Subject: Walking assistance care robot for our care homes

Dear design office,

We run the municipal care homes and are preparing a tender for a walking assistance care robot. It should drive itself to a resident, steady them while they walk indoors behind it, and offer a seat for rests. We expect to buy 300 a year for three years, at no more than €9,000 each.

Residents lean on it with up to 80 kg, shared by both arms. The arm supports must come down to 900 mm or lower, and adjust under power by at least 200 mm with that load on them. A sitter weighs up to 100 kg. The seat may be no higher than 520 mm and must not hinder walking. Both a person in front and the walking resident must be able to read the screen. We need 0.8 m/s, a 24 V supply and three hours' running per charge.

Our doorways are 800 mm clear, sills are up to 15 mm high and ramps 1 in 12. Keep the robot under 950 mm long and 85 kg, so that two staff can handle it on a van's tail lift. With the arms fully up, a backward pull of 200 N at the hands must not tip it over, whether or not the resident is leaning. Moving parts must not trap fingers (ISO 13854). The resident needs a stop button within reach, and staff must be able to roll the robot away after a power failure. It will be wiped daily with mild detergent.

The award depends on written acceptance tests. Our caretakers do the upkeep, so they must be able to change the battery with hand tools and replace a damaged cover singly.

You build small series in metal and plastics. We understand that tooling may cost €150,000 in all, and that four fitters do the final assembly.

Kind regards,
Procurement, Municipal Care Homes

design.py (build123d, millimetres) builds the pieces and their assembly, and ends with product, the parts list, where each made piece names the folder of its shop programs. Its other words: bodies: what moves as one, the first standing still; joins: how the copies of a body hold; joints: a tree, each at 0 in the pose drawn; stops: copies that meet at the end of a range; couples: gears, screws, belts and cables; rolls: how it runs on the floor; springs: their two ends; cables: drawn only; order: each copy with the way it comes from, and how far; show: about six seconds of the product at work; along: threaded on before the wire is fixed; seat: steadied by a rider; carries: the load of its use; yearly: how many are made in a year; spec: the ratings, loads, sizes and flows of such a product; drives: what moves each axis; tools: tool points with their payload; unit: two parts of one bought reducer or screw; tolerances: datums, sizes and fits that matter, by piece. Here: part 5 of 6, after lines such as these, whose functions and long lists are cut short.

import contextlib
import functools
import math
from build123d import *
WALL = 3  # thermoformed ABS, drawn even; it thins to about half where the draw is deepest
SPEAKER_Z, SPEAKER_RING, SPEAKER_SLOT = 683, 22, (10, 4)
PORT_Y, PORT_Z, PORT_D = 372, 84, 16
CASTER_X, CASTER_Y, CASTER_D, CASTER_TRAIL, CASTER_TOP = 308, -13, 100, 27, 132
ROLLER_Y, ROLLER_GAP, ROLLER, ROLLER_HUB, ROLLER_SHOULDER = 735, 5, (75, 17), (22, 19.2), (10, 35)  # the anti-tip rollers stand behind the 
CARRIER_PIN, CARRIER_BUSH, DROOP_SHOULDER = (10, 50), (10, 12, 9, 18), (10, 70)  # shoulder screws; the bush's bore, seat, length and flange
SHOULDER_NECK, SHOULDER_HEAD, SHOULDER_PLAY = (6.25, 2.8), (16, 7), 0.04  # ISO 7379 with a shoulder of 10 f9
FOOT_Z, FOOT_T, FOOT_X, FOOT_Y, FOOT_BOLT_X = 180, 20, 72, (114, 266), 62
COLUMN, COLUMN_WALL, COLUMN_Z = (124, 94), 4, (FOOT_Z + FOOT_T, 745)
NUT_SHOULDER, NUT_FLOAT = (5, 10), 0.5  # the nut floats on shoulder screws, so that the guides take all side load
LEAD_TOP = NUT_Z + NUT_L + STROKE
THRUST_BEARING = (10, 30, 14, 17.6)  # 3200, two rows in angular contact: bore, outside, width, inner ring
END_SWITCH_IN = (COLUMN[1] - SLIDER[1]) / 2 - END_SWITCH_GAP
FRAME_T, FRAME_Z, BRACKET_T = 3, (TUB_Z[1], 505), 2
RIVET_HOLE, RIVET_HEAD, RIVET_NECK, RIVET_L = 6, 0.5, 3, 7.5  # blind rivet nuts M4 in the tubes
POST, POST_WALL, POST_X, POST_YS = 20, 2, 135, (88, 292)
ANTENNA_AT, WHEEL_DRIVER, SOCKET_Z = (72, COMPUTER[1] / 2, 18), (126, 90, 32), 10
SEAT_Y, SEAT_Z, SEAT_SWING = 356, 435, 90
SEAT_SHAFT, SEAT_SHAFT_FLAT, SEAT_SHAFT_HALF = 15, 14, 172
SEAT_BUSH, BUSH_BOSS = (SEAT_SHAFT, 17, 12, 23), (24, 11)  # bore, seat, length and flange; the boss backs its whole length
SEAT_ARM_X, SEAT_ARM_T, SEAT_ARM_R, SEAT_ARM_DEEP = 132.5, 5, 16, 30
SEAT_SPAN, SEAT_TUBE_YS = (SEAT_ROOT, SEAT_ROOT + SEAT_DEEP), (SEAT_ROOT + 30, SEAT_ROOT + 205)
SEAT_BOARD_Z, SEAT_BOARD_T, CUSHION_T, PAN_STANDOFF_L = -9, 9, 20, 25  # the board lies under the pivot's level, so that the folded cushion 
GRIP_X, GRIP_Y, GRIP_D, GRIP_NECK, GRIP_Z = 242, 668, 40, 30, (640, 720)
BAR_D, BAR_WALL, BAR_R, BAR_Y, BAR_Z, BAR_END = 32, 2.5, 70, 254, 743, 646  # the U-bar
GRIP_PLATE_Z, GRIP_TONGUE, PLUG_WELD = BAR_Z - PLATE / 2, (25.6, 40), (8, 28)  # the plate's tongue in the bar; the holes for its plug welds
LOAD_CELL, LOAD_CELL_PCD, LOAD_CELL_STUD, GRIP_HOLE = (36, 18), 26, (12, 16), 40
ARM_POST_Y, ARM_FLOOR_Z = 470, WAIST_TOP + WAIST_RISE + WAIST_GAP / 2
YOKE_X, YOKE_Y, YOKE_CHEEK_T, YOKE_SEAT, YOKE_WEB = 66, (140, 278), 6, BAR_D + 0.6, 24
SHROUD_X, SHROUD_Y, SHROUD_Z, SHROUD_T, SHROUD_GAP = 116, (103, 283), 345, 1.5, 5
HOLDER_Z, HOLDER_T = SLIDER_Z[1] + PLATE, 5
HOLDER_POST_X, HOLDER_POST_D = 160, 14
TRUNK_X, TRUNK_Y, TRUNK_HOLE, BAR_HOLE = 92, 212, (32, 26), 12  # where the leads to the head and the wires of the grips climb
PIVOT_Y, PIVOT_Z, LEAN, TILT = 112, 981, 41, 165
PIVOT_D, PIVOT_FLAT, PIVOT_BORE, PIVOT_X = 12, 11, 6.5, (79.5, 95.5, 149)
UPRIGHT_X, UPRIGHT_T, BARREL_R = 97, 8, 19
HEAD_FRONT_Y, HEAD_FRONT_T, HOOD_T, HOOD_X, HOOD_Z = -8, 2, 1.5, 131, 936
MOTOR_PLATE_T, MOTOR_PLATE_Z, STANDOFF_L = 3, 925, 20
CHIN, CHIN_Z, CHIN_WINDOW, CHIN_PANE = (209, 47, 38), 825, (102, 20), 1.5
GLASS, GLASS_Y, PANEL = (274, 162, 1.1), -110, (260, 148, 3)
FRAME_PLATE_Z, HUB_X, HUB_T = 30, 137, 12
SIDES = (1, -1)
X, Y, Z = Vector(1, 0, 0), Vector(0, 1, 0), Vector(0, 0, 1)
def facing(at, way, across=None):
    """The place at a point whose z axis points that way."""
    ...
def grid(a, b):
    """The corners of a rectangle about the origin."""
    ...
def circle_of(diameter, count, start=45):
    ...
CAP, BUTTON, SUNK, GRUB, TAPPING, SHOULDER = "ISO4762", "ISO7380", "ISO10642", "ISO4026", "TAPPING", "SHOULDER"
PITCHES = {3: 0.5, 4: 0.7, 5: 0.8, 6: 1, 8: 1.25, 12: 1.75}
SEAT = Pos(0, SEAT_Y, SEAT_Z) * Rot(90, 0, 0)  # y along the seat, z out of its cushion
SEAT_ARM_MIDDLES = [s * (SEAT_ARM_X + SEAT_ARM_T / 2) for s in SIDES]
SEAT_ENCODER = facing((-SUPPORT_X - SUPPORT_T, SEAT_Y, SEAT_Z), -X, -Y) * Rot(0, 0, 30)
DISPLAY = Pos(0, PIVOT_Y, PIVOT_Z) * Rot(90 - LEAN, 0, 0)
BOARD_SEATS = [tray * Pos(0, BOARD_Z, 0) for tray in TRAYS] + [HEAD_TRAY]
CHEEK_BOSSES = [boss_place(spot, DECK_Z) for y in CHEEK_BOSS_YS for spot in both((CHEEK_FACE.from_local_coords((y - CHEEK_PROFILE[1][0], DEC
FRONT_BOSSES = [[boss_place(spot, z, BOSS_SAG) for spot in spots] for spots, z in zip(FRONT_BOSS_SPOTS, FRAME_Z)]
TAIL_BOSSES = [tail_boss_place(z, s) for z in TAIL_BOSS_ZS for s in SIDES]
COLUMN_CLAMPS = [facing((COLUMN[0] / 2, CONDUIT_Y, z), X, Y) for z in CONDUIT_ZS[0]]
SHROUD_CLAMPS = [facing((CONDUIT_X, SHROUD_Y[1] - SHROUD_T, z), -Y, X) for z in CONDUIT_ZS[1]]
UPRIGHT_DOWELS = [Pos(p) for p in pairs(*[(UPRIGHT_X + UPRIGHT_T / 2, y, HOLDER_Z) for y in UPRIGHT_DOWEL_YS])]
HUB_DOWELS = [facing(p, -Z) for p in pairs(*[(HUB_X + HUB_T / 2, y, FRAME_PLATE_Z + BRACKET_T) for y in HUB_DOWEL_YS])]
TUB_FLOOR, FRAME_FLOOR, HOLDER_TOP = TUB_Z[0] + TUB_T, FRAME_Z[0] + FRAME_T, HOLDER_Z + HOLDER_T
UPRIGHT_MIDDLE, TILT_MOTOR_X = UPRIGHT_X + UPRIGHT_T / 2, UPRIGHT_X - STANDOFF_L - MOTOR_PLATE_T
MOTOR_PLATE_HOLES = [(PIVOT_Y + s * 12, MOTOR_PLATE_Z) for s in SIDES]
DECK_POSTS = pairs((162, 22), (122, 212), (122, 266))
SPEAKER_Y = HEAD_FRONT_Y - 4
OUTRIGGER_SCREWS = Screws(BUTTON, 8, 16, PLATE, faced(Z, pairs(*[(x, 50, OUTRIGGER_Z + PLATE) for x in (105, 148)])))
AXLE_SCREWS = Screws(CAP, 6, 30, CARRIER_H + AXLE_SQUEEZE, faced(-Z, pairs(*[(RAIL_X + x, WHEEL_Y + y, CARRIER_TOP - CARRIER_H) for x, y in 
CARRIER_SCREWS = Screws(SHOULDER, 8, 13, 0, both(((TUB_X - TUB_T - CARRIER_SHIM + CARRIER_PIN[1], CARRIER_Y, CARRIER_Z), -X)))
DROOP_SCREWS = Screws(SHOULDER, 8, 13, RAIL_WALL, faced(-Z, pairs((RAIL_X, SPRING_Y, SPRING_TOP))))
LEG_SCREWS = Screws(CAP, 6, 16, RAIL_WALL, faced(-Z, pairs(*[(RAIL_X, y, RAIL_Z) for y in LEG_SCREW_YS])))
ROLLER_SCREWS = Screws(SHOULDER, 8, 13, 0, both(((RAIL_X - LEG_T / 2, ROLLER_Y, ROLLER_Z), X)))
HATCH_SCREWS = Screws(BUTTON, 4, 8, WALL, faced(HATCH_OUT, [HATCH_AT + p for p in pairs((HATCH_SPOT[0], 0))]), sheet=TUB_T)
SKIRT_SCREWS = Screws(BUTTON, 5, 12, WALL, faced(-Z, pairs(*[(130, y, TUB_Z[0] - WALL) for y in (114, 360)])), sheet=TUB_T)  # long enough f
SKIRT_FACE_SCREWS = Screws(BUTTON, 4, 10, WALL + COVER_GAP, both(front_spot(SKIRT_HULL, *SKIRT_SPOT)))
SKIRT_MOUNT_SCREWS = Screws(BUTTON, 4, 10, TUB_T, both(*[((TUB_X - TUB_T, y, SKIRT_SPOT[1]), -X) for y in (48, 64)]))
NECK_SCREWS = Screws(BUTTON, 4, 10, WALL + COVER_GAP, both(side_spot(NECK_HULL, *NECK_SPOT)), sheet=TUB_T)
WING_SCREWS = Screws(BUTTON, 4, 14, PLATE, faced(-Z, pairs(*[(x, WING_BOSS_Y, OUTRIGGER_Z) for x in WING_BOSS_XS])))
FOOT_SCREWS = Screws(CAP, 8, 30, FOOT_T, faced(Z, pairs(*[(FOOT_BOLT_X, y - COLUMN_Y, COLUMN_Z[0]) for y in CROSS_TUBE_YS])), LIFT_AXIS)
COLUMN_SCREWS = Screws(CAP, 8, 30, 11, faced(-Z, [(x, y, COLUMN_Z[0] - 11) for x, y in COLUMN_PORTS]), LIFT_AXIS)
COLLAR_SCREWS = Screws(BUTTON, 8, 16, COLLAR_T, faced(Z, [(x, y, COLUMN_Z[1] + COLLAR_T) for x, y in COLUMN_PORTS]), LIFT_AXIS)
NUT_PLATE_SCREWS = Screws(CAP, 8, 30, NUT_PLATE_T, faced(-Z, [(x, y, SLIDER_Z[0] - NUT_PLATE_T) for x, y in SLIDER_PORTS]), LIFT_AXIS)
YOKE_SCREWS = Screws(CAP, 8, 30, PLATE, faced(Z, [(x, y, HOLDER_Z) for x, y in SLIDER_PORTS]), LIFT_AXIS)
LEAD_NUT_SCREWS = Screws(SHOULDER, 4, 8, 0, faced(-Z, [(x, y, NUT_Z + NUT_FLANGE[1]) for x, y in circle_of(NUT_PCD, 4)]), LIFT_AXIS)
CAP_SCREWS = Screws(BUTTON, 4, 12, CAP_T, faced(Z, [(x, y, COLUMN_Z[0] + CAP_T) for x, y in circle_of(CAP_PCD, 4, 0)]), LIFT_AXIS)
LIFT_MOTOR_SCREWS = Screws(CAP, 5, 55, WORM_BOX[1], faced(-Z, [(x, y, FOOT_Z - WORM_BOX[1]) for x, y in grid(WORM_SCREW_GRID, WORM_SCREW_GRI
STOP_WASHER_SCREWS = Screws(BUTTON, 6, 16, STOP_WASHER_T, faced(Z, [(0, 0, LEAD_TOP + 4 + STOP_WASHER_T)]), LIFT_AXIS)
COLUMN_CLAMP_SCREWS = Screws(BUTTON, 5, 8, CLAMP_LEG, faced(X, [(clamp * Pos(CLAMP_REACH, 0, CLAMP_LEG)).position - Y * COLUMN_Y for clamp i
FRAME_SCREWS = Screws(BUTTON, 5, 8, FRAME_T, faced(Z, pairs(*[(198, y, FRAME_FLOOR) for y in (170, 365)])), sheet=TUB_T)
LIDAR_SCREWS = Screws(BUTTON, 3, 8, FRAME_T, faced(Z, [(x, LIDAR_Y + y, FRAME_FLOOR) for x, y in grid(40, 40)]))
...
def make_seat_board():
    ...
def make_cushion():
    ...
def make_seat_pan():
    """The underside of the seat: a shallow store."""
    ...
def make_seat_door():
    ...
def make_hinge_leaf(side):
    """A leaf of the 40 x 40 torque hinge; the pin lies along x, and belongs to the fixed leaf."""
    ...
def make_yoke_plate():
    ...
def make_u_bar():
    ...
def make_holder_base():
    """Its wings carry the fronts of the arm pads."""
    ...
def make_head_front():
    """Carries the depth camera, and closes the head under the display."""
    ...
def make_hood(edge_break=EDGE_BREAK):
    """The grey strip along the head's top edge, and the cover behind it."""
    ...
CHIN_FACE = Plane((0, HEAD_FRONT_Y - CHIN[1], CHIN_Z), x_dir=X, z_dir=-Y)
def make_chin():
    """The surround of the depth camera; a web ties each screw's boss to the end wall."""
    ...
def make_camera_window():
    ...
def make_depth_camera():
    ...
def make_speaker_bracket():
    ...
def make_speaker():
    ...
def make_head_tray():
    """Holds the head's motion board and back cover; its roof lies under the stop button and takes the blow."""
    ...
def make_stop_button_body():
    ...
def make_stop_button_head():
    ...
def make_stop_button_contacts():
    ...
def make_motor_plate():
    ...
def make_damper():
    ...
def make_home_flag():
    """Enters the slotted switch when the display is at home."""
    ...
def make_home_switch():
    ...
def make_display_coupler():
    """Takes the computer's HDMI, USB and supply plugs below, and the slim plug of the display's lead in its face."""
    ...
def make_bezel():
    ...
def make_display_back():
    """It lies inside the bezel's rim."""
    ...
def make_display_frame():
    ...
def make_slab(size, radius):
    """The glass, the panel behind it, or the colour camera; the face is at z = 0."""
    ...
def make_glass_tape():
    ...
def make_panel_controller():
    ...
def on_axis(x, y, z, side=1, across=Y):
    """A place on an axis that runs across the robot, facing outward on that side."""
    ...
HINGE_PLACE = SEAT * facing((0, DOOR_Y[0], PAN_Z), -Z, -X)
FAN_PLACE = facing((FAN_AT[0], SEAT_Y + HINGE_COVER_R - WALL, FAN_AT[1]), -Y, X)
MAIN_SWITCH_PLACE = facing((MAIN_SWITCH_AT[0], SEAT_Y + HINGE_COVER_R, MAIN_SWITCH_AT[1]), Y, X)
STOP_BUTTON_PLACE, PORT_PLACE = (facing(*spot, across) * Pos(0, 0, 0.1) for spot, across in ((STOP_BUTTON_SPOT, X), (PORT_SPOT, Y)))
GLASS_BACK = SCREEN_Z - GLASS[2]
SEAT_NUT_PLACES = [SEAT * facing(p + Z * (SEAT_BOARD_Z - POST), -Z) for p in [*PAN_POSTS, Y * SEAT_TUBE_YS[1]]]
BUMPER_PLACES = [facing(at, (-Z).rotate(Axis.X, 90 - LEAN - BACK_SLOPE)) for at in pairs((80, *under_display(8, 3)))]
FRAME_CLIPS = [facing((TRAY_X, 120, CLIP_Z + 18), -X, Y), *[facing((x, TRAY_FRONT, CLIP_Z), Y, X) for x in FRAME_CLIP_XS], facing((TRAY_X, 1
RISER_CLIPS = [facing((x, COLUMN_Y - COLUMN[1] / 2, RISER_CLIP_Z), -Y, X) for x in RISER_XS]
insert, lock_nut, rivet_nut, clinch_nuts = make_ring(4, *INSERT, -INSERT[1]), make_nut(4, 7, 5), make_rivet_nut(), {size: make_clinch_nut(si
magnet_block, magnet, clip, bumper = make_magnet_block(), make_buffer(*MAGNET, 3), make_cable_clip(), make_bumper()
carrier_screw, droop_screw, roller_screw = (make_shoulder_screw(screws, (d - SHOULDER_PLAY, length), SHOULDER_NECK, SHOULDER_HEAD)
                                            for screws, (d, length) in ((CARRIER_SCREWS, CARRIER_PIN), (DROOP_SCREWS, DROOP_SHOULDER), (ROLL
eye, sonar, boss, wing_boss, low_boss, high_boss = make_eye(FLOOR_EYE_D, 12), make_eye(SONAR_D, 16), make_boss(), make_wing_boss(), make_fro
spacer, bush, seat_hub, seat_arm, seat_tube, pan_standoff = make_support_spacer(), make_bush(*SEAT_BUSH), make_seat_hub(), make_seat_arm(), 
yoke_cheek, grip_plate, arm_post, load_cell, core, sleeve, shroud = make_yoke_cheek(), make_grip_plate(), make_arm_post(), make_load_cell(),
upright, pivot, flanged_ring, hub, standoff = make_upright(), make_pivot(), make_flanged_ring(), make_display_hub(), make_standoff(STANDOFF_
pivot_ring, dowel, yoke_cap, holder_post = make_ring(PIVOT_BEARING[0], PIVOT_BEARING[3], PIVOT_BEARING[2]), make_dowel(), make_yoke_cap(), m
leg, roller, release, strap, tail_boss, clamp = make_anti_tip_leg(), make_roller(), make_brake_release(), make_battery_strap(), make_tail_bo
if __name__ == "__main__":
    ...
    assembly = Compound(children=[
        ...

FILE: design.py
        on_axis(0, SEAT_Y, SEAT_Z) * make_seat_shaft(),  # Seat shaft-1
        SEAT_ENCODER * make_seat_encoder(),  # Seat encoder-1
        on_axis(SHAFT_FLATS[1][0] + 0.5, SEAT_Y, SEAT_Z, -1) * make_encoder_sleeve(SEAT_SHAFT, SEAT_SHAFT_FLAT, 20, 11.5),  # Seat encoder rotor-1
        *[on_axis(SEAT_ARM_X, SEAT_Y, SEAT_Z, s) * seat_hub for s in SIDES],  # Seat hub
        *[SEAT * Pos(x, 0, 0) * seat_arm for x in SEAT_ARM_MIDDLES],  # Seat arm
        *[SEAT * Pos(0, y, SEAT_BOARD_Z - POST / 2) * seat_tube for y in SEAT_TUBE_YS],  # Seat tube
        SEAT * make_seat_board(),  # Seat board-1
        SEAT * make_cushion(),  # Seat cushion-1
        *[place * rivet_nut for place in SEAT_NUT_PLACES],  # Seat tube nut
        *[place * Pos(0, 0, RIVET_HEAD) * pan_standoff for place in SEAT_NUT_PLACES[:4]],  # Pan standoff
        SEAT_NUT_PLACES[4] * Pos(0, 0, RIVET_HEAD) * make_buffer(12, PAN_STANDOFF_L, 4),  # Door buffer-1
        SEAT * make_seat_pan(),  # Seat pan-1
        SEAT * make_seat_door(),  # Seat door-1
        HINGE_PLACE * make_hinge_leaf(-1),  # Door hinge fixed leaf-1
        HINGE_PLACE * make_hinge_leaf(1),  # Door hinge moving leaf-1
        *[place * lock_nut for place in HINGE_SCREWS.nuts],  # Hinge nut

        Location() * make_skirt(),  # Skirt-1
        Location() * make_skirt_mount_left(),  # Skirt mount left-1
        Location() * make_skirt_mount_right(),  # Skirt mount right-1
        *[seat * insert for seat in SKIRT_FACE_SCREWS.seats + SKIRT_MOUNT_SCREWS.seats],  # Skirt insert
        *[facing(*spot) * eye for spot in EYE_SPOTS],  # Infrared sensor
        PORT_PLACE * make_charge_socket(),  # Charging socket-1
        PORT_PLACE * Pos(0, 0, -WALL - 3.3) * make_nut(PORT_D, 19, 3),  # Charging socket nut-1
        facing(*CRANK_SPOT) * Pos(0, 0, 0.1) * make_crank_plug(),  # Crank plug-1
        Location() * make_ledge(),  # Ledge-1
        Location() * make_wing(),  # Wing-1
        *[seat * wing_boss for seat in WING_SCREWS.seats],  # Wing boss
        *[seat * insert for seat in WING_SCREWS.seats],  # Wing insert
        Location() * make_lower_front(),  # Lower front-1
        *[place * low_boss for place in FRONT_BOSSES[0]],  # Low front boss
        *[place * high_boss for place in FRONT_BOSSES[1]],  # High front boss
        *[seat * insert for seat in FRONT_SCREWS.seats],  # Front insert
        Location() * make_lower_side_left(),  # Lower side left-1
        Location() * make_lower_side_right(),  # Lower side right-1
        *[place * tail_boss for place in TAIL_BOSSES],  # Tail boss
        *[seat * insert for seat in TAIL_SCREWS.seats],  # Tail insert
        *[facing(*spot) * sonar for spot in SONAR_SPOTS],  # Ultrasonic sensor
        Location() * make_waist_band(),  # Waist band-1
        Location() * make_safety_mat(),  # Safety strip-1
        Location() * make_liner(),  # Bay liner-1
        Location() * make_hinge_cover(),  # Hinge cover-1
        FAN_PLACE * make_fan_frame(),  # Fan frame-1
        FAN_PLACE * make_fan_rotor(),  # Fan rotor-1
        *[place * lock_nut for place in FAN_SCREWS.nuts],  # Fan nut
        MAIN_SWITCH_PLACE * make_main_switch(),  # Main switch-1
        MAIN_SWITCH_PLACE * Pos(0, 0, -WALL - 6) * make_nut(22, 27, 6),  # Main switch nut-1

        Location() * make_yoke_plate(),  # Yoke plate-1
        *[Pos(s * (YOKE_X + YOKE_CHEEK_T / 2), 0, 0) * yoke_cheek for s in SIDES],  # Yoke cheek
        *[Pos(s * (YOKE_X + YOKE_CHEEK_T / 2), 0, 0) * yoke_cap for s in SIDES],  # Yoke cap
        Location() * make_u_bar(),  # U-bar-1
        Pos(0, BAR_Y, BAR_Z + BAR_D / 2) * make_grommet(5, BAR_HOLE, 8),  # Bar grommet-1
        *[Pos(s * GRIP_X, GRIP_Y, GRIP_PLATE_Z) * grip_plate for s in SIDES],  # Grip plate
        *[Pos(s * GRIP_X, ARM_POST_Y, ARM_FLOOR_Z + WALL) * arm_post for s in SIDES],  # Arm post
        *[Pos(s * HOLDER_POST_X, BAR_Y, BAR_Z + BAR_D / 2) * holder_post for s in SIDES],  # Holder post
        *[Pos(s * GRIP_X, GRIP_Y, GRIP_PLATE_Z) * load_cell for s in SIDES],  # Load cell
        *[Pos(s * GRIP_X, GRIP_Y, 0) * core for s in SIDES],  # Grip core
        *[Pos(s * GRIP_X, GRIP_Y, 0) * sleeve for s in SIDES],  # Grip sleeve
        *[Pos(0, sum(SHROUD_Y) / 2, 0) * Rot(0, 0, turn) * shroud for turn in (0, 180)],  # Shroud half
        *[place * clip for place in FRAME_CLIPS + RISER_CLIPS],  # Cable clip
        *[place * clamp for place in COLUMN_CLAMPS + SHROUD_CLAMPS],  # Conduit clamp
        *[place * make_nut(5, 8, 6.2) for place in SHROUD_CLAMP_SCREWS.nuts],  # Clamp nut
        Location() * make_upper_housing(),  # Upper housing-1
        Location() * make_chest_mount_left(),  # Chest mount left-1
        Location() * make_chest_mount_right(),  # Chest mount right-1
        *[seat * insert for seat in CHEST_SCREWS.seats + CHEST_MOUNT_SCREWS.seats],  # Chest insert
        Location() * make_pad_left(),  # Arm pad left-1
        Location() * make_pad_right(),  # Arm pad right-1

        Location() * make_holder_base(),  # Holder base-1
        Pos(TRUNK_X, TRUNK_Y, HOLDER_TOP) * make_grommet(HOLDER_T, *TRUNK_HOLE),  # Trunk grommet-1
        *[Pos(s * UPRIGHT_MIDDLE, 0, 0) * upright for s in SIDES],  # Holder upright
        *[place * dowel for place in UPRIGHT_DOWELS],  # Upright dowel
        Location() * make_speaker_bracket(),  # Speaker bracket-1
        facing((0, SPEAKER_Y, SPEAKER_Z), -Y, X) * make_speaker(),  # Speaker-1
        *[Pos(p + Z * HOLDER_TOP) * standoff for p in DECK_POSTS],  # Deck standoff
        Location() * make_top_deck(),  # Top deck-1
        Location() * make_head_front(),  # Head front-1
        *[place * bumper for place in BUMPER_PLACES],  # Display bumper
        facing((0, HEAD_FRONT_Y, CHIN_Z), -Y, X) * make_depth_camera(),  # Depth camera-1
        Location() * make_chin(),  # Camera surround-1
        *[seat * insert for seat in CHIN_SCREWS.seats],  # Surround insert
        Location(CHIN_FACE) * make_camera_window(),  # Camera window-1
        Location() * make_cheek_left(),  # Cheek left-1
        Location() * make_cheek_right(),  # Cheek right-1
        *[place * Rot(180, 0, 0) * boss for place in CHEEK_BOSSES],  # Cheek boss
        *[seat * insert for seat in CHEEK_SCREWS.seats],  # Cheek insert
        Location() * make_hood(),  # Hood-1
        Location() * make_head_tray(),  # Head tray-1
        Location() * make_head_back(),  # Head back-1
        STOP_BUTTON_PLACE * make_stop_button_body(),  # Emergency stop body-1
        STOP_BUTTON_PLACE * make_stop_button_head(),  # Emergency stop button-1
        STOP_BUTTON_PLACE * Pos(0, 0, -WALL - 6.1) * make_ring(22, 29, 6),  # Emergency stop nut-1
        STOP_BUTTON_PLACE * make_stop_button_contacts(),  # Emergency stop contacts-1
        *[on_axis(PIVOT_X[1], PIVOT_Y, PIVOT_Z, s) * flanged_ring for s in SIDES],  # Pivot bearing outer ring
        *[on_axis(PIVOT_X[1], PIVOT_Y, PIVOT_Z, s) * pivot_ring for s in SIDES],  # Pivot bearing inner ring
        *[on_axis(0, PIVOT_Y, PIVOT_Z, s, -Z) * pivot for s in SIDES],  # Display pivot
        *[facing((UPRIGHT_X, y, z), -X) * standoff for y, z in MOTOR_PLATE_HOLES],  # Motor standoff
        Location() * make_motor_plate(),  # Tilt motor plate-1
        on_axis(TILT_MOTOR_X, PIVOT_Y, PIVOT_Z, 1, -Z) * make_planetary_motor(36, 111, (22, 2.5), 28, 3, 7, 8),  # Tilt motor-1
        on_axis(TILT_MOTOR_X, PIVOT_Y, PIVOT_Z, 1, -Z) * make_motor_shaft(7.98, 20, 15, 7),  # Tilt motor shaft-1
        on_axis(UPRIGHT_X + UPRIGHT_T, PIVOT_Y, PIVOT_Z, -1, -Z) * make_damper(),  # Rotary damper-1
        on_axis(UPRIGHT_X + UPRIGHT_T + 0.5, PIVOT_Y, PIVOT_Z, -1, -Z) * make_encoder_sleeve(PIVOT_D, PIVOT_FLAT, 16, 7.5),  # Rotary damper rotor-1
        Location() * make_home_flag(),  # Home flag-1
        Location() * make_home_switch(),  # Home switch-1
        Location() * make_display_coupler(),  # Display coupler-1
        DISPLAY * make_bezel(),  # Display bezel-1
        DISPLAY * make_display_back(),  # Display back-1
        DISPLAY * make_display_frame(),  # Display frame-1
        *[DISPLAY * Pos(s * (HUB_X + HUB_T / 2), 0, 0) * hub for s in SIDES],  # Display hub
        *[DISPLAY * place * dowel for place in HUB_DOWELS],  # Hub dowel
        DISPLAY * Pos(0, GLASS_Y, GLASS_BACK + GLASS[2]) * make_slab(GLASS, 6),  # Touch glass-1
        DISPLAY * Pos(0, GLASS_Y, GLASS_BACK) * make_glass_tape(),  # Glass tape-1
        DISPLAY * Pos(0, GLASS_Y + 3, GLASS_BACK) * make_slab(PANEL, 1),  # LCD panel-1
        DISPLAY * Pos(0, GLASS_Y - PANEL[1] / 2 - 1, GLASS_BACK) * make_slab((60, 5.5, 4), 1),  # Colour camera-1
        DISPLAY * Pos(-70, -56, FRAME_PLATE_Z) * make_panel_controller(),  # Panel controller-1

        *[place * make_screw(*OUTRIGGER_SCREWS.kind) for place in OUTRIGGER_SCREWS.places],  # Outrigger screw
        *[place * make_screw(*AXLE_SCREWS.kind) for place in AXLE_SCREWS.places],  # Axle screw
        *[place * carrier_screw for place in CARRIER_SCREWS.places],  # Carrier screw
        *[place * droop_screw for place in DROOP_SCREWS.places],  # Droop screw
        *[place * make_screw(*LEG_SCREWS.kind) for place in LEG_SCREWS.places],  # Leg screw
        *[place * roller_screw for place in ROLLER_SCREWS.places],  # Roller screw
        *[place * make_screw(*HATCH_SCREWS.kind) for place in HATCH_SCREWS.places],  # Battery door screw
        *[place * make_screw(*SKIRT_SCREWS.kind) for place in SKIRT_SCREWS.places],  # Skirt screw
        *[place * make_screw(*SKIRT_FACE_SCREWS.kind) for place in SKIRT_FACE_SCREWS.places],  # Skirt face screw
        *[place * make_screw(*SKIRT_MOUNT_SCREWS.kind) for place in SKIRT_MOUNT_SCREWS.places],  # Skirt mount screw
        *[place * make_screw(*NECK_SCREWS.kind) for place in NECK_SCREWS.places],  # Neck screw
        *[place * make_screw(*WING_SCREWS.kind) for place in WING_SCREWS.places],  # Wing screw

        *[place * make_screw(*FOOT_SCREWS.kind) for place in FOOT_SCREWS.places],  # Foot screw
        *[place * make_screw(*COLUMN_SCREWS.kind) for place in COLUMN_SCREWS.places],  # Column screw
        *[place * make_screw(*COLLAR_SCREWS.kind) for place in COLLAR_SCREWS.places],  # Collar screw
        *[place * make_screw(*NUT_PLATE_SCREWS.kind) for place in NUT_PLATE_SCREWS.places],  # Nut plate screw
        *[place * make_screw(*YOKE_SCREWS.kind) for place in YOKE_SCREWS.places],  # Yoke screw
        *[place * make_shoulder_screw(LEAD_NUT_SCREWS, NUT_SHOULDER, (3, 2), (9, 4)) for place in LEAD_NUT_SCREWS.places],  # Lead nut screw
        *[place * make_screw(*CAP_SCREWS.kind) for place in CAP_SCREWS.places],  # Bearing cap screw
        *[place * make_screw(*LIFT_MOTOR_SCREWS.kind) for place in LIFT_MOTOR_SCREWS.places],  # Lift motor screw
        *[place * make_screw(*STOP_WASHER_SCREWS.kind) for place in STOP_WASHER_SCREWS.places],  # Stop washer screw
        *[place * make_screw(*COLUMN_CLAMP_SCREWS.kind) for place in COLUMN_CLAMP_SCREWS.places],  # Column clamp screw
        *[place * make_screw(*FRAME_SCREWS.kind) for place in FRAME_SCREWS.places],  # Frame screw
        *[place * make_screw(*LIDAR_SCREWS.kind) for place in LIDAR_SCREWS.places],  # Lidar screw
        *[place * make_screw(*TRAY_SCREWS.kind) for place in TRAY_SCREWS.places],  # Tray screw
        *[place * make_screw(*GEAR_BAY_SCREWS.kind) for place in GEAR_BAY_SCREWS.places],  # Switchgear screw
        *[place * make_screw(*COMPUTER_SCREWS.kind) for place in COMPUTER_SCREWS.places],  # Computer screw
        *[place * make_screw(*BOARD_SCREWS.kind) for place in BOARD_SCREWS.places],  # Board screw
        *[place * make_screw(*FRONT_SCREWS.kind) for place in FRONT_SCREWS.places],  # Front screw
        *[place * make_screw(*SIDE_SCREWS.kind) for place in SIDE_SCREWS.places],  # Side screw
        *[place * make_screw(*BAND_SCREWS.kind) for place in BAND_SCREWS.places],  # Band screw
        *[place * make_screw(*LINER_SCREWS.kind) for place in LINER_SCREWS.places],  # Liner screw
        *[place * make_screw(*TAIL_SCREWS.kind) for place in TAIL_SCREWS.places],  # Tail screw
        *[place * make_screw(*SUPPORT_SCREWS.kind) for place in SUPPORT_SCREWS.places],  # Support screw
        *[place * make_screw(*SEAT_MOTOR_SCREWS.kind) for place in SEAT_MOTOR_SCREWS.places],  # Seat motor screw
        *[place * make_screw(*ENCODER_SCREWS.kind) for place in ENCODER_SCREWS.places],  # Encoder screw
        *[place * make_screw(*SEAT_SET_SCREWS.kind) for place in SEAT_SET_SCREWS.places],  # Seat set screw
        *[place * make_screw(*SEAT_BOARD_SCREWS.kind) for place in SEAT_BOARD_SCREWS.places],  # Seat board screw
        *[place * make_screw(*PAN_SCREWS.kind) for place in PAN_SCREWS.places],  # Pan screw
        *[place * make_screw(*HINGE_SCREWS.kind) for place in HINGE_SCREWS.places],  # Hinge screw
        *[place * make_screw(*HINGE_COVER_SCREWS.kind) for place in HINGE_COVER_SCREWS.places],  # Hinge cover screw
        *[place * make_screw(*FAN_SCREWS.kind) for place in FAN_SCREWS.places],  # Fan screw
        *[place * make_screw(*HOLDER_SCREWS.kind) for place in HOLDER_SCREWS.places],  # Holder screw
        *[place * make_screw(*SHROUD_SCREWS.kind) for place in SHROUD_SCREWS.places],  # Shroud screw
        *[place * make_screw(*SHROUD_CLAMP_SCREWS.kind) for place in SHROUD_CLAMP_SCREWS.places],  # Shroud clamp screw
        *[place * make_screw(*LOAD_CELL_SCREWS.kind) for place in LOAD_CELL_SCREWS.places],  # Load cell screw
        *[place * make_screw(*ARM_SCREWS.kind) for place in ARM_SCREWS.places],  # Arm screw
        *[place * make_screw(*CHEST_SCREWS.kind) for place in CHEST_SCREWS.places],  # Chest screw
        *[place * make_screw(*CHEST_MOUNT_SCREWS.kind) for place in CHEST_MOUNT_SCREWS.places],  # Chest mount screw
        *[place * make_screw(*SPEAKER_BRACKET_SCREWS.kind) for place in SPEAKER_BRACKET_SCREWS.places],  # Speaker bracket screw
        *[place * make_screw(*SPEAKER_SCREWS.kind) for place in SPEAKER_SCREWS.places],  # Speaker screw
        *[place * make_screw(*DECK_SCREWS.kind) for place in DECK_SCREWS.places],  # Deck screw
        *[place * make_screw(*HEAD_TRAY_SCREWS.kind) for place in HEAD_TRAY_SCREWS.places],  # Head tray screw
        *[place * make_screw(*CHEEK_SCREWS.kind) for place in CHEEK_SCREWS.places],  # Cheek screw
        *[place * make_screw(*HEAD_BACK_SCREWS.kind) for place in HEAD_BACK_SCREWS.places],  # Head back screw
        *[place * make_screw(*UPRIGHT_SCREWS.kind) for place in UPRIGHT_SCREWS.places],  # Upright screw
        *[place * make_screw(*HEAD_FRONT_SCREWS.kind) for place in HEAD_FRONT_SCREWS.places],  # Head front screw
        *[place * make_screw(*CAMERA_SCREWS.kind) for place in CAMERA_SCREWS.places],  # Camera screw
        *[place * make_screw(*CHIN_SCREWS.kind) for place in CHIN_SCREWS.places],  # Surround screw
        *[place * make_screw(*HOOD_SCREWS.kind) for place in HOOD_SCREWS.places],  # Hood screw
        *[place * make_screw(*TILT_MOTOR_SCREWS.kind) for place in TILT_MOTOR_SCREWS.places],  # Tilt motor screw
        *[place * make_screw(*MOTOR_PLATE_SCREWS.kind) for place in MOTOR_PLATE_SCREWS.places],  # Motor plate screw
        *[place * make_screw(*DAMPER_SCREWS.kind) for place in DAMPER_SCREWS.places],  # Damper screw
        *[place * make_screw(*HOME_SWITCH_SCREWS.kind) for place in HOME_SWITCH_SCREWS.places],  # Home switch screw
        *[place * make_screw(*COUPLER_SCREWS.kind) for place in COUPLER_SCREWS.places],  # Coupler screw
        *[place * make_screw(*FLAG_SCREWS.kind) for place in FLAG_SCREWS.places],  # Flag screw
        *[place * make_screw(*TILT_SET_SCREWS.kind) for place in TILT_SET_SCREWS.places],  # Tilt set screw
        *[place * make_screw(*HUB_SCREWS.kind) for place in HUB_SCREWS.places],  # Display hub screw
        *[place * make_screw(*CONTROLLER_SCREWS.kind) for place in CONTROLLER_SCREWS.places],  # Controller screw
        *[place * make_screw(*DISPLAY_SCREWS.kind) for place in DISPLAY_SCREWS.places],  # Display screw

        *[seat * rivet_nut for seat in TRAY_SCREWS.seats],  # Tray nut
        *[place * clinch_nuts[HATCH_SCREWS.size] for place in HATCH_SCREWS.nuts],  # Battery door nut
        *[place * clinch_nuts[SKIRT_SCREWS.size] for place in SKIRT_SCREWS.nuts],  # Skirt nut
        *[place * clinch_nuts[NECK_SCREWS.size] for place in NECK_SCREWS.nuts],  # Neck nut
        *[place * clinch_nuts[FRAME_SCREWS.size] for place in FRAME_SCREWS.nuts],  # Frame nut
        *[place * clinch_nuts[GEAR_BAY_SCREWS.size] for place in GEAR_BAY_SCREWS.nuts],  # Switchgear nut
        *[place * clinch_nuts[COMPUTER_SCREWS.size] for place in COMPUTER_SCREWS.nuts],  # Computer nut
        *[place * clinch_nuts[SIDE_SCREWS.size] for place in SIDE_SCREWS.nuts],  # Side nut
        *[place * clinch_nuts[BAND_SCREWS.size] for place in BAND_SCREWS.nuts],  # Band nut
        *[place * clinch_nuts[LINER_SCREWS.size] for place in LINER_SCREWS.nuts],  # Liner nut
        *[place * clinch_nuts[HINGE_COVER_SCREWS.size] for place in HINGE_COVER_SCREWS.nuts],  # Hinge cover nut
        *[place * clinch_nuts[SPEAKER_SCREWS.size] for place in SPEAKER_SCREWS.nuts],  # Speaker nut
        *[place * clinch_nuts[HEAD_BACK_SCREWS.size] for place in HEAD_BACK_SCREWS.nuts],  # Head back nut
    ])

# ---------------------------------------------------------------- The product
# Medium thread lock goes on all screws that clamp metal, the set screws, the lock nut of the lead screw, and the studs of load cells, buffers and magnets.
# Screws through ABS have a dry nylon patch instead, as liquid thread lock crazes it.
SCREWS = {"Outrigger screw": OUTRIGGER_SCREWS, "Axle screw": AXLE_SCREWS, "Roller screw": ROLLER_SCREWS, "Battery door screw": HATCH_SCREWS, "Skirt screw": SKIRT_SCREWS, "Skirt face screw": SKIRT_FACE_SCREWS,
          "Skirt mount screw": SKIRT_MOUNT_SCREWS, "Neck screw": NECK_SCREWS, "Wing screw": WING_SCREWS, "Foot screw": FOOT_SCREWS, "Column screw": COLUMN_SCREWS,
          "Collar screw": COLLAR_SCREWS, "Nut plate screw": NUT_PLATE_SCREWS, "Yoke screw": YOKE_SCREWS, "Lead nut screw": LEAD_NUT_SCREWS, "Bearing cap screw": CAP_SCREWS,
          "Lift motor screw": LIFT_MOTOR_SCREWS, "Stop washer screw": STOP_WASHER_SCREWS, "Frame screw": FRAME_SCREWS, "Lidar screw": LIDAR_SCREWS, "Tray screw": TRAY_SCREWS,
          "Switchgear screw": GEAR_BAY_SCREWS, "Computer screw": COMPUTER_SCREWS, "Board screw": BOARD_SCREWS, "Front screw": FRONT_SCREWS, "Side screw": SIDE_SCREWS,
          "Band screw": BAND_SCREWS, "Liner screw": LINER_SCREWS, "Support screw": SUPPORT_SCREWS, "Seat motor screw": SEAT_MOTOR_SCREWS, "Encoder screw": ENCODER_SCREWS,
          "Seat set screw": SEAT_SET_SCREWS, "Seat board screw": SEAT_BOARD_SCREWS, "Pan screw": PAN_SCREWS, "Hinge screw": HINGE_SCREWS,
          "Hinge cover screw": HINGE_COVER_SCREWS, "Fan screw": FAN_SCREWS, "Holder screw": HOLDER_SCREWS, "Shroud screw": SHROUD_SCREWS, "Load cell screw": LOAD_CELL_SCREWS,
          "Arm screw": ARM_SCREWS, "Chest screw": CHEST_SCREWS, "Chest mount screw": CHEST_MOUNT_SCREWS, "Speaker bracket screw": SPEAKER_BRACKET_SCREWS,
          "Speaker screw": SPEAKER_SCREWS, "Deck screw": DECK_SCREWS, "Head tray screw": HEAD_TRAY_SCREWS, "Cheek screw": CHEEK_SCREWS, "Head back screw": HEAD_BACK_SCREWS,
          "Upright screw": UPRIGHT_SCREWS, "Head front screw": HEAD_FRONT_SCREWS, "Camera screw": CAMERA_SCREWS, "Surround screw": CHIN_SCREWS, "Hood screw": HOOD_SCREWS,
          "Tilt motor screw": TILT_MOTOR_SCREWS, "Motor plate screw": MOTOR_PLATE_SCREWS, "Damper screw": DAMPER_SCREWS, "Home switch screw": HOME_SWITCH_SCREWS,
          "Flag screw": FLAG_SCREWS, "Tilt set screw": TILT_SET_SCREWS, "Display hub screw": HUB_SCREWS, "Controller screw": CONTROLLER_SCREWS, "Display screw": DISPLAY_SCREWS,
          "Column clamp screw": COLUMN_CLAMP_SCREWS, "Shroud clamp screw": SHROUD_CLAMP_SCREWS, "Tail screw": TAIL_SCREWS, "Coupler screw": COUPLER_SCREWS,
          "Carrier screw": CARRIER_SCREWS, "Droop screw": DROOP_SCREWS, "Leg screw": LEG_SCREWS}
CLINCHED = {name.replace("screw", "nut"): screws for name, screws in SCREWS.items() if screws.sheet}
GREY, WHITE, TEAL, BLACK = "#8e97ad", "#e6e6ee", "#6fd0cc", "black plastic"
ABS, PA12, STEEL, S355, C45, SHEET_ALU, ALU = "ABS", "PA12", "mild steel S235", "structural steel S355", "steel C45", "aluminium 5052-H32", "aluminium 6061-T6"
MADE = [  # material, finish, pieces
    (ABS, f"{GREY} plastic", ["Skirt", "Ledge", "Waist band", "Top deck", "Cheek left", "Cheek right", "Head back", "Hinge cover", "Seat door", "Battery door"]),
    (ABS, f"{WHITE} plastic", ["Lower front", "Lower side left", "Lower side right", "Upper housing", "Bay liner", "Seat pan"]),
    (ABS, f"{TEAL} plastic", ["Wing"]),
    ("PC-ABS", f"{TEAL} plastic", ["Display bezel", "Display back"]),
    ("foam", f"{TEAL} plastic", ["Arm pad left", "Arm pad right", "Seat cushion"]),
    ("silicone", f"{TEAL} plastic", ["Grip sleeve"]),
    (PA12, "white plastic", ["Skirt mount left", "Skirt mount right", "Chest mount left", "Chest mount right", "Wing boss", "Low front boss", "High front boss", "Cheek boss", "Tail boss"]),
    ("PC-ABS", f"{GREY} plastic", ["Camera surround"]),
    ("acrylic", BLACK, ["Camera window"]),
    ("acetal (POM)", "white plastic", ["Guide pad"]),
    ("plywood", "birch", ["Seat board"]),
    (STEEL, "dark grey paint", ["Chassis tub", "Rail", "Cross tube", "Column seat", "Cross plate", "Carrier lug", "Battery strap", "Frame floor", "Frame post", "Magnet block",
                                "Seat support left", "Seat support right", "Support spacer", "Tie plate", "Seat hub", "Seat tube", "Arm post", "Rear tube", "Bush boss", "Cover bar", "Holder post"]),
    (S355, "dark grey paint", ["Outrigger", "Frame top", "Front band stay", "Rear band stay", "Seat stop bar", "Seat arm", "U-bar", "Yoke plate", "Yoke cheek", "Yoke cap", "Grip plate"]),
    (STEEL, "zinc steel", ["Axle pad", "Bearing cap", "Stop washer", "Home flag"]),
    ("spring steel", "zinc steel", ["Wheel spring"]),
    (C45, "zinc steel", ["Seat shaft", "Display pivot"]),
    (C45, "blackened steel", ["Seat gear", "Seat pinion"]),
    (ALU, "aluminium", ["Wheel carrier", "Anti-tip leg", "Column foot", "Column collar", "Nut plate", "Grip core", "Holder base", "Holder upright", "Display hub"]),
    ("aluminium 6063-T6", "anodised aluminium", ["Column", "Slider"]),
    (SHEET_ALU, "aluminium", ["Side tray", "Computer tray", "Head tray", "Speaker bracket", "Tilt motor plate", "Display frame"]),
    (SHEET_ALU, f"{GREY} paint", ["Shroud half", "Head front", "Hood"]),
    ("FR4", "green", ["Power board", "Motion board"])]


def thread(male, d, pitch, start, end):
    return {"male": male, "d": d, "pitch": pitch, "from": list(start), "to": list(end)}


def tapped_face(size, points, z, deep):
    """Tapped holes in a bought part's face; they run that far along its z."""
    return [thread(False, size, PITCHES[size], (x, y, z), (x, y, z + deep)) for x, y in points]


def unit(bought, parts):
    """The pieces of a bought unit: for each its material, finish, grams, and any threads."""
    return {name: {"bought": bought, "material": material, "finish": finish, "grams": grams, **({"threads": threads} if threads else {})} for name, (material, finish, grams, *threads) in parts.items()}


def standoff_part(name, length, grams):
    return unit(f"male-female hexagon standoff M4 x {length} + 8, 7 across flats, brass", {name: ("brass", "brass", grams, thread(True, 4, 0.7, (0, 0, 0), (0, 0, -8)), *tapped_face(4, [(0, 0)], length, -9))})


def shoulder_part(name, shoulder, grams):
    d, length = shoulder
    return unit(f"shoulder screw {d} x {length}, M8, ISO 7379, 12.9", {name: ("steel", "blackened steel", grams, thread(True, 8, 1.25, (0, 0, -SHOULDER_NECK[1]), (0, 0, -SCREWS[name].length)))})


def bush_part(name, sizes, grams):
    return unit("flanged composite bush {} x {} x {}, flange {}".format(*sizes), {name: ("mild steel strip with sintered bronze and PTFE lining", "tin-plated steel", grams)})


BOUGHT = {
    **unit("hub servo motor 24 V 200 W, 5.5 inch tyre, 7 N m rated, 15 N m peak, with 4096-count encoder, and spring brake 16 N m with hand release", {
        "Hub motor stator": ("steel", "steel", 1250), "Hub motor brake": ("steel", "blackened steel", 450), "Hub motor rotor": ("aluminium", "aluminium", 640),
        "Hub motor cover": ("aluminium", "aluminium", 170), "Hub motor bearing": ("steel", "steel", 30), "Brake release": ("zinc", "red paint", 18), "Drive tyre": ("rubber", "black rubber", 210)}),
    **unit("twin-wheel castor 100, M12 x 25, 80 kg", {
        "Caster stem": ("steel", "zinc steel", 80, thread(True, 12, 1.75, (0, 0, CASTER_TOP), (0, 0, CASTER_TOP + 25))), "Caster body": ("PA6", f"{WHITE} plastic", 190),
        "Caster axle": ("steel", "zinc steel", 37), "Caster wheel": ("PA6", "#c9c9d6 plastic", 75), "Caster tyre": ("TPU", "#3c3f42 rubber", 85)}),
    **unit("LiFePO4 battery 24 V 20 Ah with protection board, thermistor and fused charge port", {"Battery": ("ABS", "dark blue plastic", 4400)}),
    **unit("self-adhesive foam pad 50 x 40 x 28", {"Battery pad": ("foam", "black rubber", 4)}),
    **unit("solid nylon roller 75 x 17, hub 19.2 long, bore 10, 150 kg", {"Anti-tip roller": ("PA6", BLACK, 84)}),
    **shoulder_part("Roller screw", ROLLER_SHOULDER, 36), **shoulder_part("Carrier screw", CARRIER_PIN, 45), **shoulder_part("Droop screw", DROOP_SHOULDER, 57),
    **unit("shim ring 10 x 16 x 1, DIN 988", {"Carrier shim": ("steel", "steel", 0.95)}),
    **bush_part("Carrier bush", CARRIER_BUSH, 3.39), **bush_part("Seat bush", SEAT_BUSH, 5.94),
    **unit("self-adhesive polyurethane pad 2 thick, 90 Shore A, die-cut", {"Axle buffer": ("TPU", "black rubber", 4.8)}),
    **unit("cushioned steel clamp for 21 mm conduit, 12 wide, with a long leg for M5", {"Conduit clamp": ("steel", "zinc steel", 10.5)}),
    **unit("push-in rubber grommet with a conical lip, hole 20, bore 15, panel 3", {"Grommet": ("rubber", "black rubber", 2)}),
    **unit("push-in rubber grommet with a conical lip, hole 32, bore 26, panel 5", {"Trunk grommet": ("rubber", "black rubber", 4)}),
    **unit("push-in rubber grommet with a conical lip, hole 12, bore 8, panel 5", {"Bar grommet": ("rubber", "black rubber", 1)}),
    **unit("self-adhesive stand-off cable tie mount with its tie", {"Cable clip": ("PA6", "white plastic", 1)}),
    **unit("blind rivet nut M4 with reduced head, as set in a 2 mm wall", dict.fromkeys(["Tray nut", "Seat tube nut"], ("steel", "zinc steel", 1.1, *tapped_face(4, [(0, 0)], -RIVET_NECK, RIVET_NECK - RIVET_L)))),
    **unit("shoulder screw 5 x 10, M4, 12.9", {"Lead nut screw": ("steel", "blackened steel", 4, thread(True, 4, 0.7, (0, 0, -2), (0, 0, -LEAD_NUT_SCREWS.length)))}),
    **unit("pot magnet 13 x 4.5, 60 N, stud M3 x 8", {"Seat magnet": ("steel", "zinc steel", 5, thread(True, 3, 0.5, (0, 0, 0), (0, 0, -8)))}),
    **unit("self-adhesive switch mat 2 thick, closes at 5 N, with 8.2 kohm end resistor, made to the outline", {"Safety strip": ("TPE", f"{GREY} rubber", 260)}),
    **unit("lead screw Tr16x4 with machined ends and flanged bronze nut", {
        "Lead screw": ("steel C45", "steel", 430, thread(True, 10, 1, (0, 0, FOOT_Z + 0.7), (0, 0, COLUMN_Z[0] - THRUST_BEARING[2] + 1)), *tapped_face(6, [(0, 0)], LEAD_TOP + 4, -STOP_WASHER_SCREWS.thread_depth)),
        "Lead nut": ("phosphor bronze", "bronze", 220)}),
    **unit("double-row angular contact ball bearing 3200-2RS, 10 x 30 x 14, C0 4.3 kN", {"Screw bearing outer ring": ("steel", "steel", 36), "Screw bearing inner ring": ("steel", "steel", 15)}),
    **unit("laminated stainless shim 7.2 x 24 x 1, peeled in steps of 0.05 to set the play", {"Guide shim": ("stainless steel 304", "stainless steel", 1.6)}),
    **unit("hardened support ring 10 x 16 x 1.2, DIN 988", {"Support ring": ("steel", "steel", 1.2)}),
    **unit("worm gear motor 24 V 200 W, 12:1, 300 rpm, 4 N m, hollow output, with open-collector Hall encoder, suppression, and a 6 mm hexagon socket in its rear shaft for a crank", {"Lift motor": ("aluminium", "aluminium", 1600), "Lift motor output": ("steel", "steel", 60)}),
    **unit("rubber buffer 14 x 24, stud M5 x 8", {"Lift buffer": ("rubber", "black rubber", 7, thread(True, 5, 0.8, (0, 0, 0), (0, 0, -8)))}),
    **unit("rubber buffer 12 x 25, stud M4 x 8", {"Door buffer": ("rubber", "black rubber", 5, thread(True, 4, 0.7, (0, 0, 0), (0, 0, -8)))}),
    **unit("rubber buffer ring 15.5 x 26 x 4", {"Buffer ring": ("rubber", "black rubber", 2)}),
    **unit("inductive limit switch M8 x 1, range 2 on all metals, 5 V, NPN, with lock nut", {"End switch": ("brass", "nickel", 15, thread(True, 8, 1, (0, 0, -END_SWITCH_IN), (0, 0, 0)))}),
    **unit("lidar 360 degrees, 5 V, 12 m", {"Lidar": ("PC", BLACK, 190, *tapped_face(3, grid(40, 40), FRAME_Z[0], -8))}),
    **unit("contactor 24 V coil, 50 A, with suppression diode and NC mirror contact", {"Contactor": ("PA6", BLACK, 130)}),
    **unit("fuse holder with 30 A bolt-down fuse", {"Main fuse": ("PA6", BLACK, 40)}),
    **unit("two-axis servo driver 24 V, 2 x 15 A, 30 A peak, CAN, with brake outputs", {"Wheel driver": ("aluminium", "black paint", 430)}),
    **unit("fanless computer 12 V 25 W with Wi-Fi, CAN, RS485, audio amplifier and inertial sensor", {
        "Computer": ("aluminium", "black paint", 800, thread(True, 6.35, 0.7, ANTENNA_AT, Vector(ANTENNA_AT) + Y * 8))}),
    **unit("Wi-Fi stub antenna, SMA", {"Antenna": ("ABS", BLACK, 6, thread(False, 6.35, 0.7, (0, 0, 0), (0, 0, 8)))}),
    **unit("back-drivable planetary gear motor 56 mm, 24 V 40 W, 50:1, 60 rpm, 5 N m, with suppression", {"Seat motor": ("steel", "steel", 1600, *tapped_face(5, circle_of(44, 4), 0, -10)), "Seat motor shaft": (C45, "steel", 35)}),
    **unit("hollow-shaft absolute encoder 38, bore 15 with flat, 5 V, 12 bit PWM, open collector", {"Seat encoder": ("aluminium", "black paint", 45), "Seat encoder rotor": ("brass", "brass", 13)}),
    **standoff_part("Pan standoff", PAN_STANDOFF_L, 8.5), **standoff_part("Deck standoff", STANDOFF_L, 7), **standoff_part("Motor standoff", STANDOFF_L, 7),
    **unit("friction hinge 40 x 40, 0.8 N m, countersunk for M4", {"Door hinge fixed leaf": ("zinc", "black paint", 38), "Door hinge moving leaf": ("zinc", "black paint", 27)}),
    **unit("infrared range sensor 10 mm, 5 V, RS485", {"Infrared sensor": ("PC", BLACK, 3)}),
    **unit("ultrasonic sensor 17 mm, 5 V, RS485", {"Ultrasonic sensor": ("ABS", BLACK, 9)}),
    **unit("charging socket 16 mm with square bezel, 3 pins, 7 A, and a break contact", {
        "Charging socket": ("zinc", "#5f6878 paint", 28, thread(True, 16, 1, (0, 0, 0), (0, 0, -18))), "Charging socket nut": ("brass", "nickel", 3, thread(False, 16, 1, (0, 0, 0), (0, 0, 3)))}),
    **unit("push-in nylon plug with a flat head, hole 16, panel 3", {"Crank plug": ("PA6", f"{GREY} plastic", 2)}),
    **unit("axial fan 60 x 60 x 15, 12 V, 28 m3/h", {"Fan frame": ("PBT-GF30", BLACK, 24), "Fan rotor": ("PBT-GF30", "dark grey plastic", 17)}),
    **unit("battery main switch 24 V 50 A, 22 mm bush", {
        "Main switch": ("PA6", BLACK, 55, thread(True, 22, 1.5, (0, 0, 0), (0, 0, -14))), "Main switch nut": ("PA6", BLACK, 3, thread(False, 22, 1.5, (0, 0, 0), (0, 0, 6)))}),
    **unit("three-axis load cell 36 x 18, 1 kN on each axis, moments to 60 N m, flange 4 x M4, stud M12, with amplifier, 5 V, CAN", {
        "Load cell": ("stainless steel 304", "stainless steel", 110, *tapped_face(4, circle_of(LOAD_CELL_PCD, 4), 0, -8), thread(True, 12, 1.75, (0, 0, -LOAD_CELL[1]), (0, 0, -LOAD_CELL[1] - LOAD_CELL_STUD[1])))}),
    **unit("square-frame loudspeaker 66 mm, 4 ohm 5 W", {"Speaker": ("steel", "blackened steel", 138)}),
    **unit("depth camera 165 x 40 x 30, USB 5 V", {"Depth camera": ("ABS", BLACK, 220, *tapped_face(4, [(at.X, 0) for at, _ in CAMERA_SCREWS.spots], 0, 8))}),
    **unit("mushroom emergency stop 22 mm, twist release, 2 NC contacts, 24 V 6 A", {
        "Emergency stop body": ("PA6", "yellow plastic", 14, thread(True, 22, 1.5, (0, 0, -13), (0, 0, -0.5))), "Emergency stop button": ("PA6", "red plastic", 14),
        "Emergency stop nut": ("PA6", "grey plastic", 4, thread(False, 22, 1.5, (0, 0, 0), (0, 0, 6))), "Emergency stop contacts": ("PA6", "grey plastic", 28)}),
    **unit("flanged ball bearing F6901 12 x 24 x 6", {"Pivot bearing outer ring": ("steel", "steel", 11), "Pivot bearing inner ring": ("steel", "steel", 4)}),
    **unit("planetary gear motor 36 mm, 24 V 20 W, 100:1, 60 rpm, 3 N m, with open-collector encoder and suppression", {"Tilt motor": ("steel", "steel", 409, *tapped_face(3, circle_of(28, 4), 0, -7)), "Tilt motor shaft": (C45, "steel", 11)}),
    **unit("rotary disc damper 37, 0.3 N m, bore 12 with flat", {"Rotary damper": ("steel", "zinc steel", 30), "Rotary damper rotor": ("acetal (POM)", "white plastic", 1)}),
    **unit("slotted infrared home switch, 5 V", {"Home switch": ("PC", BLACK, 3)}),
    **unit("11.6 inch touch display 12 V, glass bonded to the panel", {"Touch glass": ("glass", "#4c5470 paint", 120), "LCD panel": ("glass", "dark grey plastic", 200)}),
    **unit("double-sided foam tape 0.5, die-cut frame", {"Glass tape": ("foam", "black rubber", 1)}),
    **unit("colour camera module, USB 5 V", {"Colour camera": ("FR4", BLACK, 3)}),
    **unit("coupler for HDMI, USB and 12 V, with a 4.5 mm micro-coax lead whose slim plugs pass a 6 mm bore", {"Display coupler": ("ABS", BLACK, 24)}),
    **unit("panel controller 12 V, HDMI and USB hub", {"Panel controller": ("FR4", "green plastic", 25, *tapped_face(3, [(40, 0), (-40, 0)], 0, -6))}),
    **{name: {"bought": size} for size, names in {
        "ISO7040 M12": ["Caster nut"], "ISO4035 M10x1": ["Screw lock nut"], "ISO10511 M4": ["Hinge nut", "Fan nut"], "ISO7040 M5": ["Clamp nut"], "ISO7040 M8": ["Carrier nut", "Droop nut", "Roller nut"], "STANDOFF M3x12": ["Board standoff"], "FOOT 10x3": ["Display bumper"],
        "ISO2338 3x10": ["Upright dowel", "Hub dowel"],
        "INSERT M4x6": ["Skirt insert", "Wing insert", "Front insert", "Chest insert", "Surround insert", "Cheek insert", "Tail insert"]}.items() for name in names},
    **{name: {"bought": f"{screws.kind[0]} {'M' * (screws.kind[0] != TAPPING)}{screws.size}x{screws.length}", "finish": "blackened steel"} for name, screws in SCREWS.items() if screws.kind[0] != SHOULDER},
    **{name: {"bought": f"CLINCH M{screws.size}"} for name, screws in CLINCHED.items()}}

COUNTS = {name: len(screws.spots) for name, screws in (SCREWS | CLINCHED).items()} | {name: count for count, names in {
    2: ["Cross tube", "Anti-tip leg", "Battery strap", "Yoke cap", "Holder post", "Clamp nut", "Wheel carrier", "Carrier lug", "Wheel spring", "Carrier shim", "Carrier nut", "Droop nut", "Roller nut", "Bush boss", "Contactor",
        "Rail", "Column seat", "Axle pad", "Axle buffer", "Grommet", "Caster nut", "Lift buffer", "End switch", "Front band stay", "Rear band stay", "Side tray", "Seat bush", "Seat hub", "Seat arm", "Seat tube",
        "Yoke cheek", "Grip plate", "Arm post", "Load cell", "Grip core", "Grip sleeve", "Shroud half", "Holder upright", "Surround insert", "Pivot bearing outer ring", "Pivot bearing inner ring", "Display pivot",
        "Motor standoff", "Display hub", "Low front boss", "High front boss", "Magnet block", "Seat magnet", "Display bumper"],
    4: ["Carrier bush", "Frame post", "Support spacer", "Pan standoff", "Hinge nut", "Wing boss", "Wing insert", "Front insert", "Fan nut", "Cheek boss", "Cheek insert", "Tail boss", "Tail insert", "Upright dowel", "Hub dowel"],
    5: ["Seat tube nut"], 6: ["Skirt insert", "Deck standoff"], 8: ["Chest insert"], 10: ["Cable clip"], 12: ["Tray nut"]}.items() for name in names}


def copies(*names):
    """All copies of these pieces; a name that ends in a number stands for itself."""
    return [copy for name in names for copy in ([name] if name[-1].isdigit() else [f"{name}-{k + 1}" for k in range(COUNTS.get(name, 1))])]


def some(name, *numbers):
    return [f"{name}-{k}" for k in numbers]


def joined(kind, pieces, hosts):
    """Joins of each copy to a host; the hosts are taken in turn."""
    hosts = copies(*hosts)
    return [[copy, hosts[k % len(hosts)], kind] for k, copy in enumerate(copies(*pieces))]


def rounded_off(vector):
    return [round(c, 4) + 0.0 for c in vector]


def put(way, travel, *names):
    return [{"put": [name for given in names for name in ([given] if given[0] == "@" else copies(given))], "from": rounded_off(way), "travel": travel}]


def sideways(travel, *names, inward=False):
    """Odd copies come from the left, even ones from the right; from the middle, if they go in from inside."""
    return [step for k, s in enumerate(SIDES) for step in put(X * (-s if inward else s), travel, *[copy for name in names for copy in copies(name)[k::2]])]


def along(name, places, travel, first=1):
    """Copies that go in along their own axes; those that lie alike share a step."""
    ways = {}
    for k, place in enumerate(places, first):
        ways.setdefault(tuple(rounded_off(place.z_axis.direction)), []).append(f"{name}-{k}")
    return [step for way, names in ways.items() for step in put(way, travel, *names)]


def shimmed_pads(spots, first):
    return [step for name in ("Guide shim", "Guide pad") for step in along(name, [facing(*spot) for spot in spots], 20, first)]


def screwed(name, *numbers):
    """These copies of a screw or clinch nut, or all."""
    steps = along(name, CLINCHED[name].nuts, 6) if name in CLINCHED else along(name, SCREWS[name].places, round(SCREWS[name].length) + 12)
    steps = [step | {"put": [copy for copy in step["put"] if not numbers or copy in some(name, *numbers)]} for step in steps]
    return [step for step in steps if step["put"]]


def aside(first, *steps, way, travel, name=None, lift=0):
    """A group that is built on the bench round its first piece, and then put in as one; it may come in lifted over screw heads."""
    first = [first] if isinstance(first, str) else first
    name = name or first[0].lower()
    last = [{"put": ["@" + name], "path": [[0, 0, lift], rounded_off(way * travel)]}] if lift else put(way, travel, "@" + name)
    return [{"group": name, "steps": [{"put": copies(*first)}, *(step for some_steps in steps for step in some_steps)]}, *last]


def contents(steps):
    """All copies that these steps put in."""
    return [copy for step in steps for copy in (contents(step["steps"]) if "group" in step else step["put"]) if copy[0] != "@"]


def inserted(name, screws, numbers, first=1):
    """Inserts under these screws, set from the side that the screw comes from."""
    return [step for k in numbers for step in put(screws.places[k - first].z_axis.direction, 12, f"{name}-{k}")]


def hub_motor(k):
    return [f"Hub motor {part}-{k}" for part in ("stator", "brake", "rotor", "cover")] + some("Hub motor bearing", 2 * k - 1, 2 * k) + [f"Drive tyre-{k}"]


def caster_wheels(k):
    return [f"Caster axle-{k}"] + some("Caster wheel", 2 * k - 1, 2 * k) + some("Caster tyre", 2 * k - 1, 2 * k)


def board_on(k, board):
    """Standoffs and screws of a board; the places are counted from 0."""
    way, numbers = BOARD_SEATS[k].z_axis.direction, range(4 * k + 1, 4 * k + 5)
    return put(-way, 20, *some("Board standoff", *numbers)) + put(way, 30, board) + screwed("Board screw", *numbers)


HANDS = ((1, "left", X), (2, "right", -X))
SCREEN_OUT = DISPLAY.z_axis.direction
LEFT_GEAR, RIGHT_GEAR = (1, 3, 5, 7, 9, 10), (2, 4, 6, 8)  # the screws and nuts of each side tray

UPPER_BODY = aside("U-bar", put(-Z, 50, "Yoke cheek"), put(Z, 20, "Yoke cap"), put(Z, 20, "Yoke plate"), put(Y, 50, "Grip plate"), put(-Z, 20, "Arm post"), put(Z, 20, "Holder post"), put(Z, 30, "Bar grommet"),
                   aside("Holder base", put(Z, 20, "Holder upright"), screwed("Upright screw"), put(-Z, 15, "Upright dowel"),
                         sideways(20, "Pivot bearing outer ring", "Pivot bearing inner ring", inward=True), put(-X, 20, "Motor standoff"),
                         put(-X, 20, "Rotary damper", "Rotary damper rotor"), screwed("Damper screw"), put(X, 20, "Display coupler"), screwed("Coupler screw"), put(Z, 20, "Deck standoff", "Trunk grommet"), way=Z, travel=40),
                   screwed("Holder screw"), aside("Shroud half-1", put(Y, 40, "Shroud half-2"), put(-Y, 30, *some("Conduit clamp", 3, 4)), screwed("Shroud clamp screw"), put(-Y, 20, "Clamp nut"), way=-Z, travel=80), screwed("Shroud screw"),
                   [step for k, hand, _ in HANDS for step in aside(f"Chest mount {hand}", inserted("Chest insert", CHEST_SCREWS, [k, k + 2]), inserted("Chest insert", CHEST_MOUNT_SCREWS, [k + 4, k + 6], 5), way=-Z, travel=30)],
                   screwed("Chest mount screw"), aside("Speaker bracket", screwed("Speaker nut"), put(-Y, 50, "Speaker"), screwed("Speaker screw"), way=-Z, travel=30), screwed("Speaker bracket screw"),
                   put(Z, 240, "Top deck"), screwed("Deck screw"),
                   aside("Head front", put(SCREEN_OUT, 10, "Display bumper"), put(-Y, 20, "Depth camera"), screwed("Camera screw"), aside("Camera surround", put(Y, 12, "Surround insert"), put(-Y, 12, "Camera window"), way=-Y, travel=60), screwed("Surround screw"),
                         way=-Y, travel=160), screwed("Head front screw"),
                   # The display's lead is plugged in before its back goes on, and hangs out of the right hub; the hollow pivot is pushed in over the lead's other plug
                   aside("Display bezel", put(SCREEN_OUT, 20, "Glass tape"), put(SCREEN_OUT, 20, "Touch glass", "LCD panel"), put(-SCREEN_OUT, 40, "Colour camera"),
                         aside("Display frame", put(-SCREEN_OUT, 20, "Display hub", "Panel controller"), screwed("Display hub screw"), put(SCREEN_OUT, 15, "Hub dowel"), screwed("Controller screw"), way=-SCREEN_OUT, travel=100),
                         put(-SCREEN_OUT, 100, "Display back"), screwed("Display screw"), way=SCREEN_OUT, travel=100, name="display"),
                   put(-X, 80, "Display pivot-1"), put(X, 80, "Display pivot-2"), screwed("Tilt set screw", 2, 3),
                   aside("Tilt motor plate", put(-X, 30, "Tilt motor", "Tilt motor shaft"), screwed("Tilt motor screw"), way=-X, travel=22), screwed("Motor plate screw"), screwed("Tilt set screw", 1),
                   put(Y, 40, "Home flag"), screwed("Flag screw"), put(Y, 40, "Home switch"), screwed("Home switch screw"),
                   [step for k, hand, way in HANDS for step in aside(f"Cheek {hand}", put(-way, 90, *some("Cheek boss", k, k + 2)), put(-Z, 12, *some("Cheek insert", k, k + 2)), way=Y, travel=420, lift=2.4)], screwed("Cheek screw"),
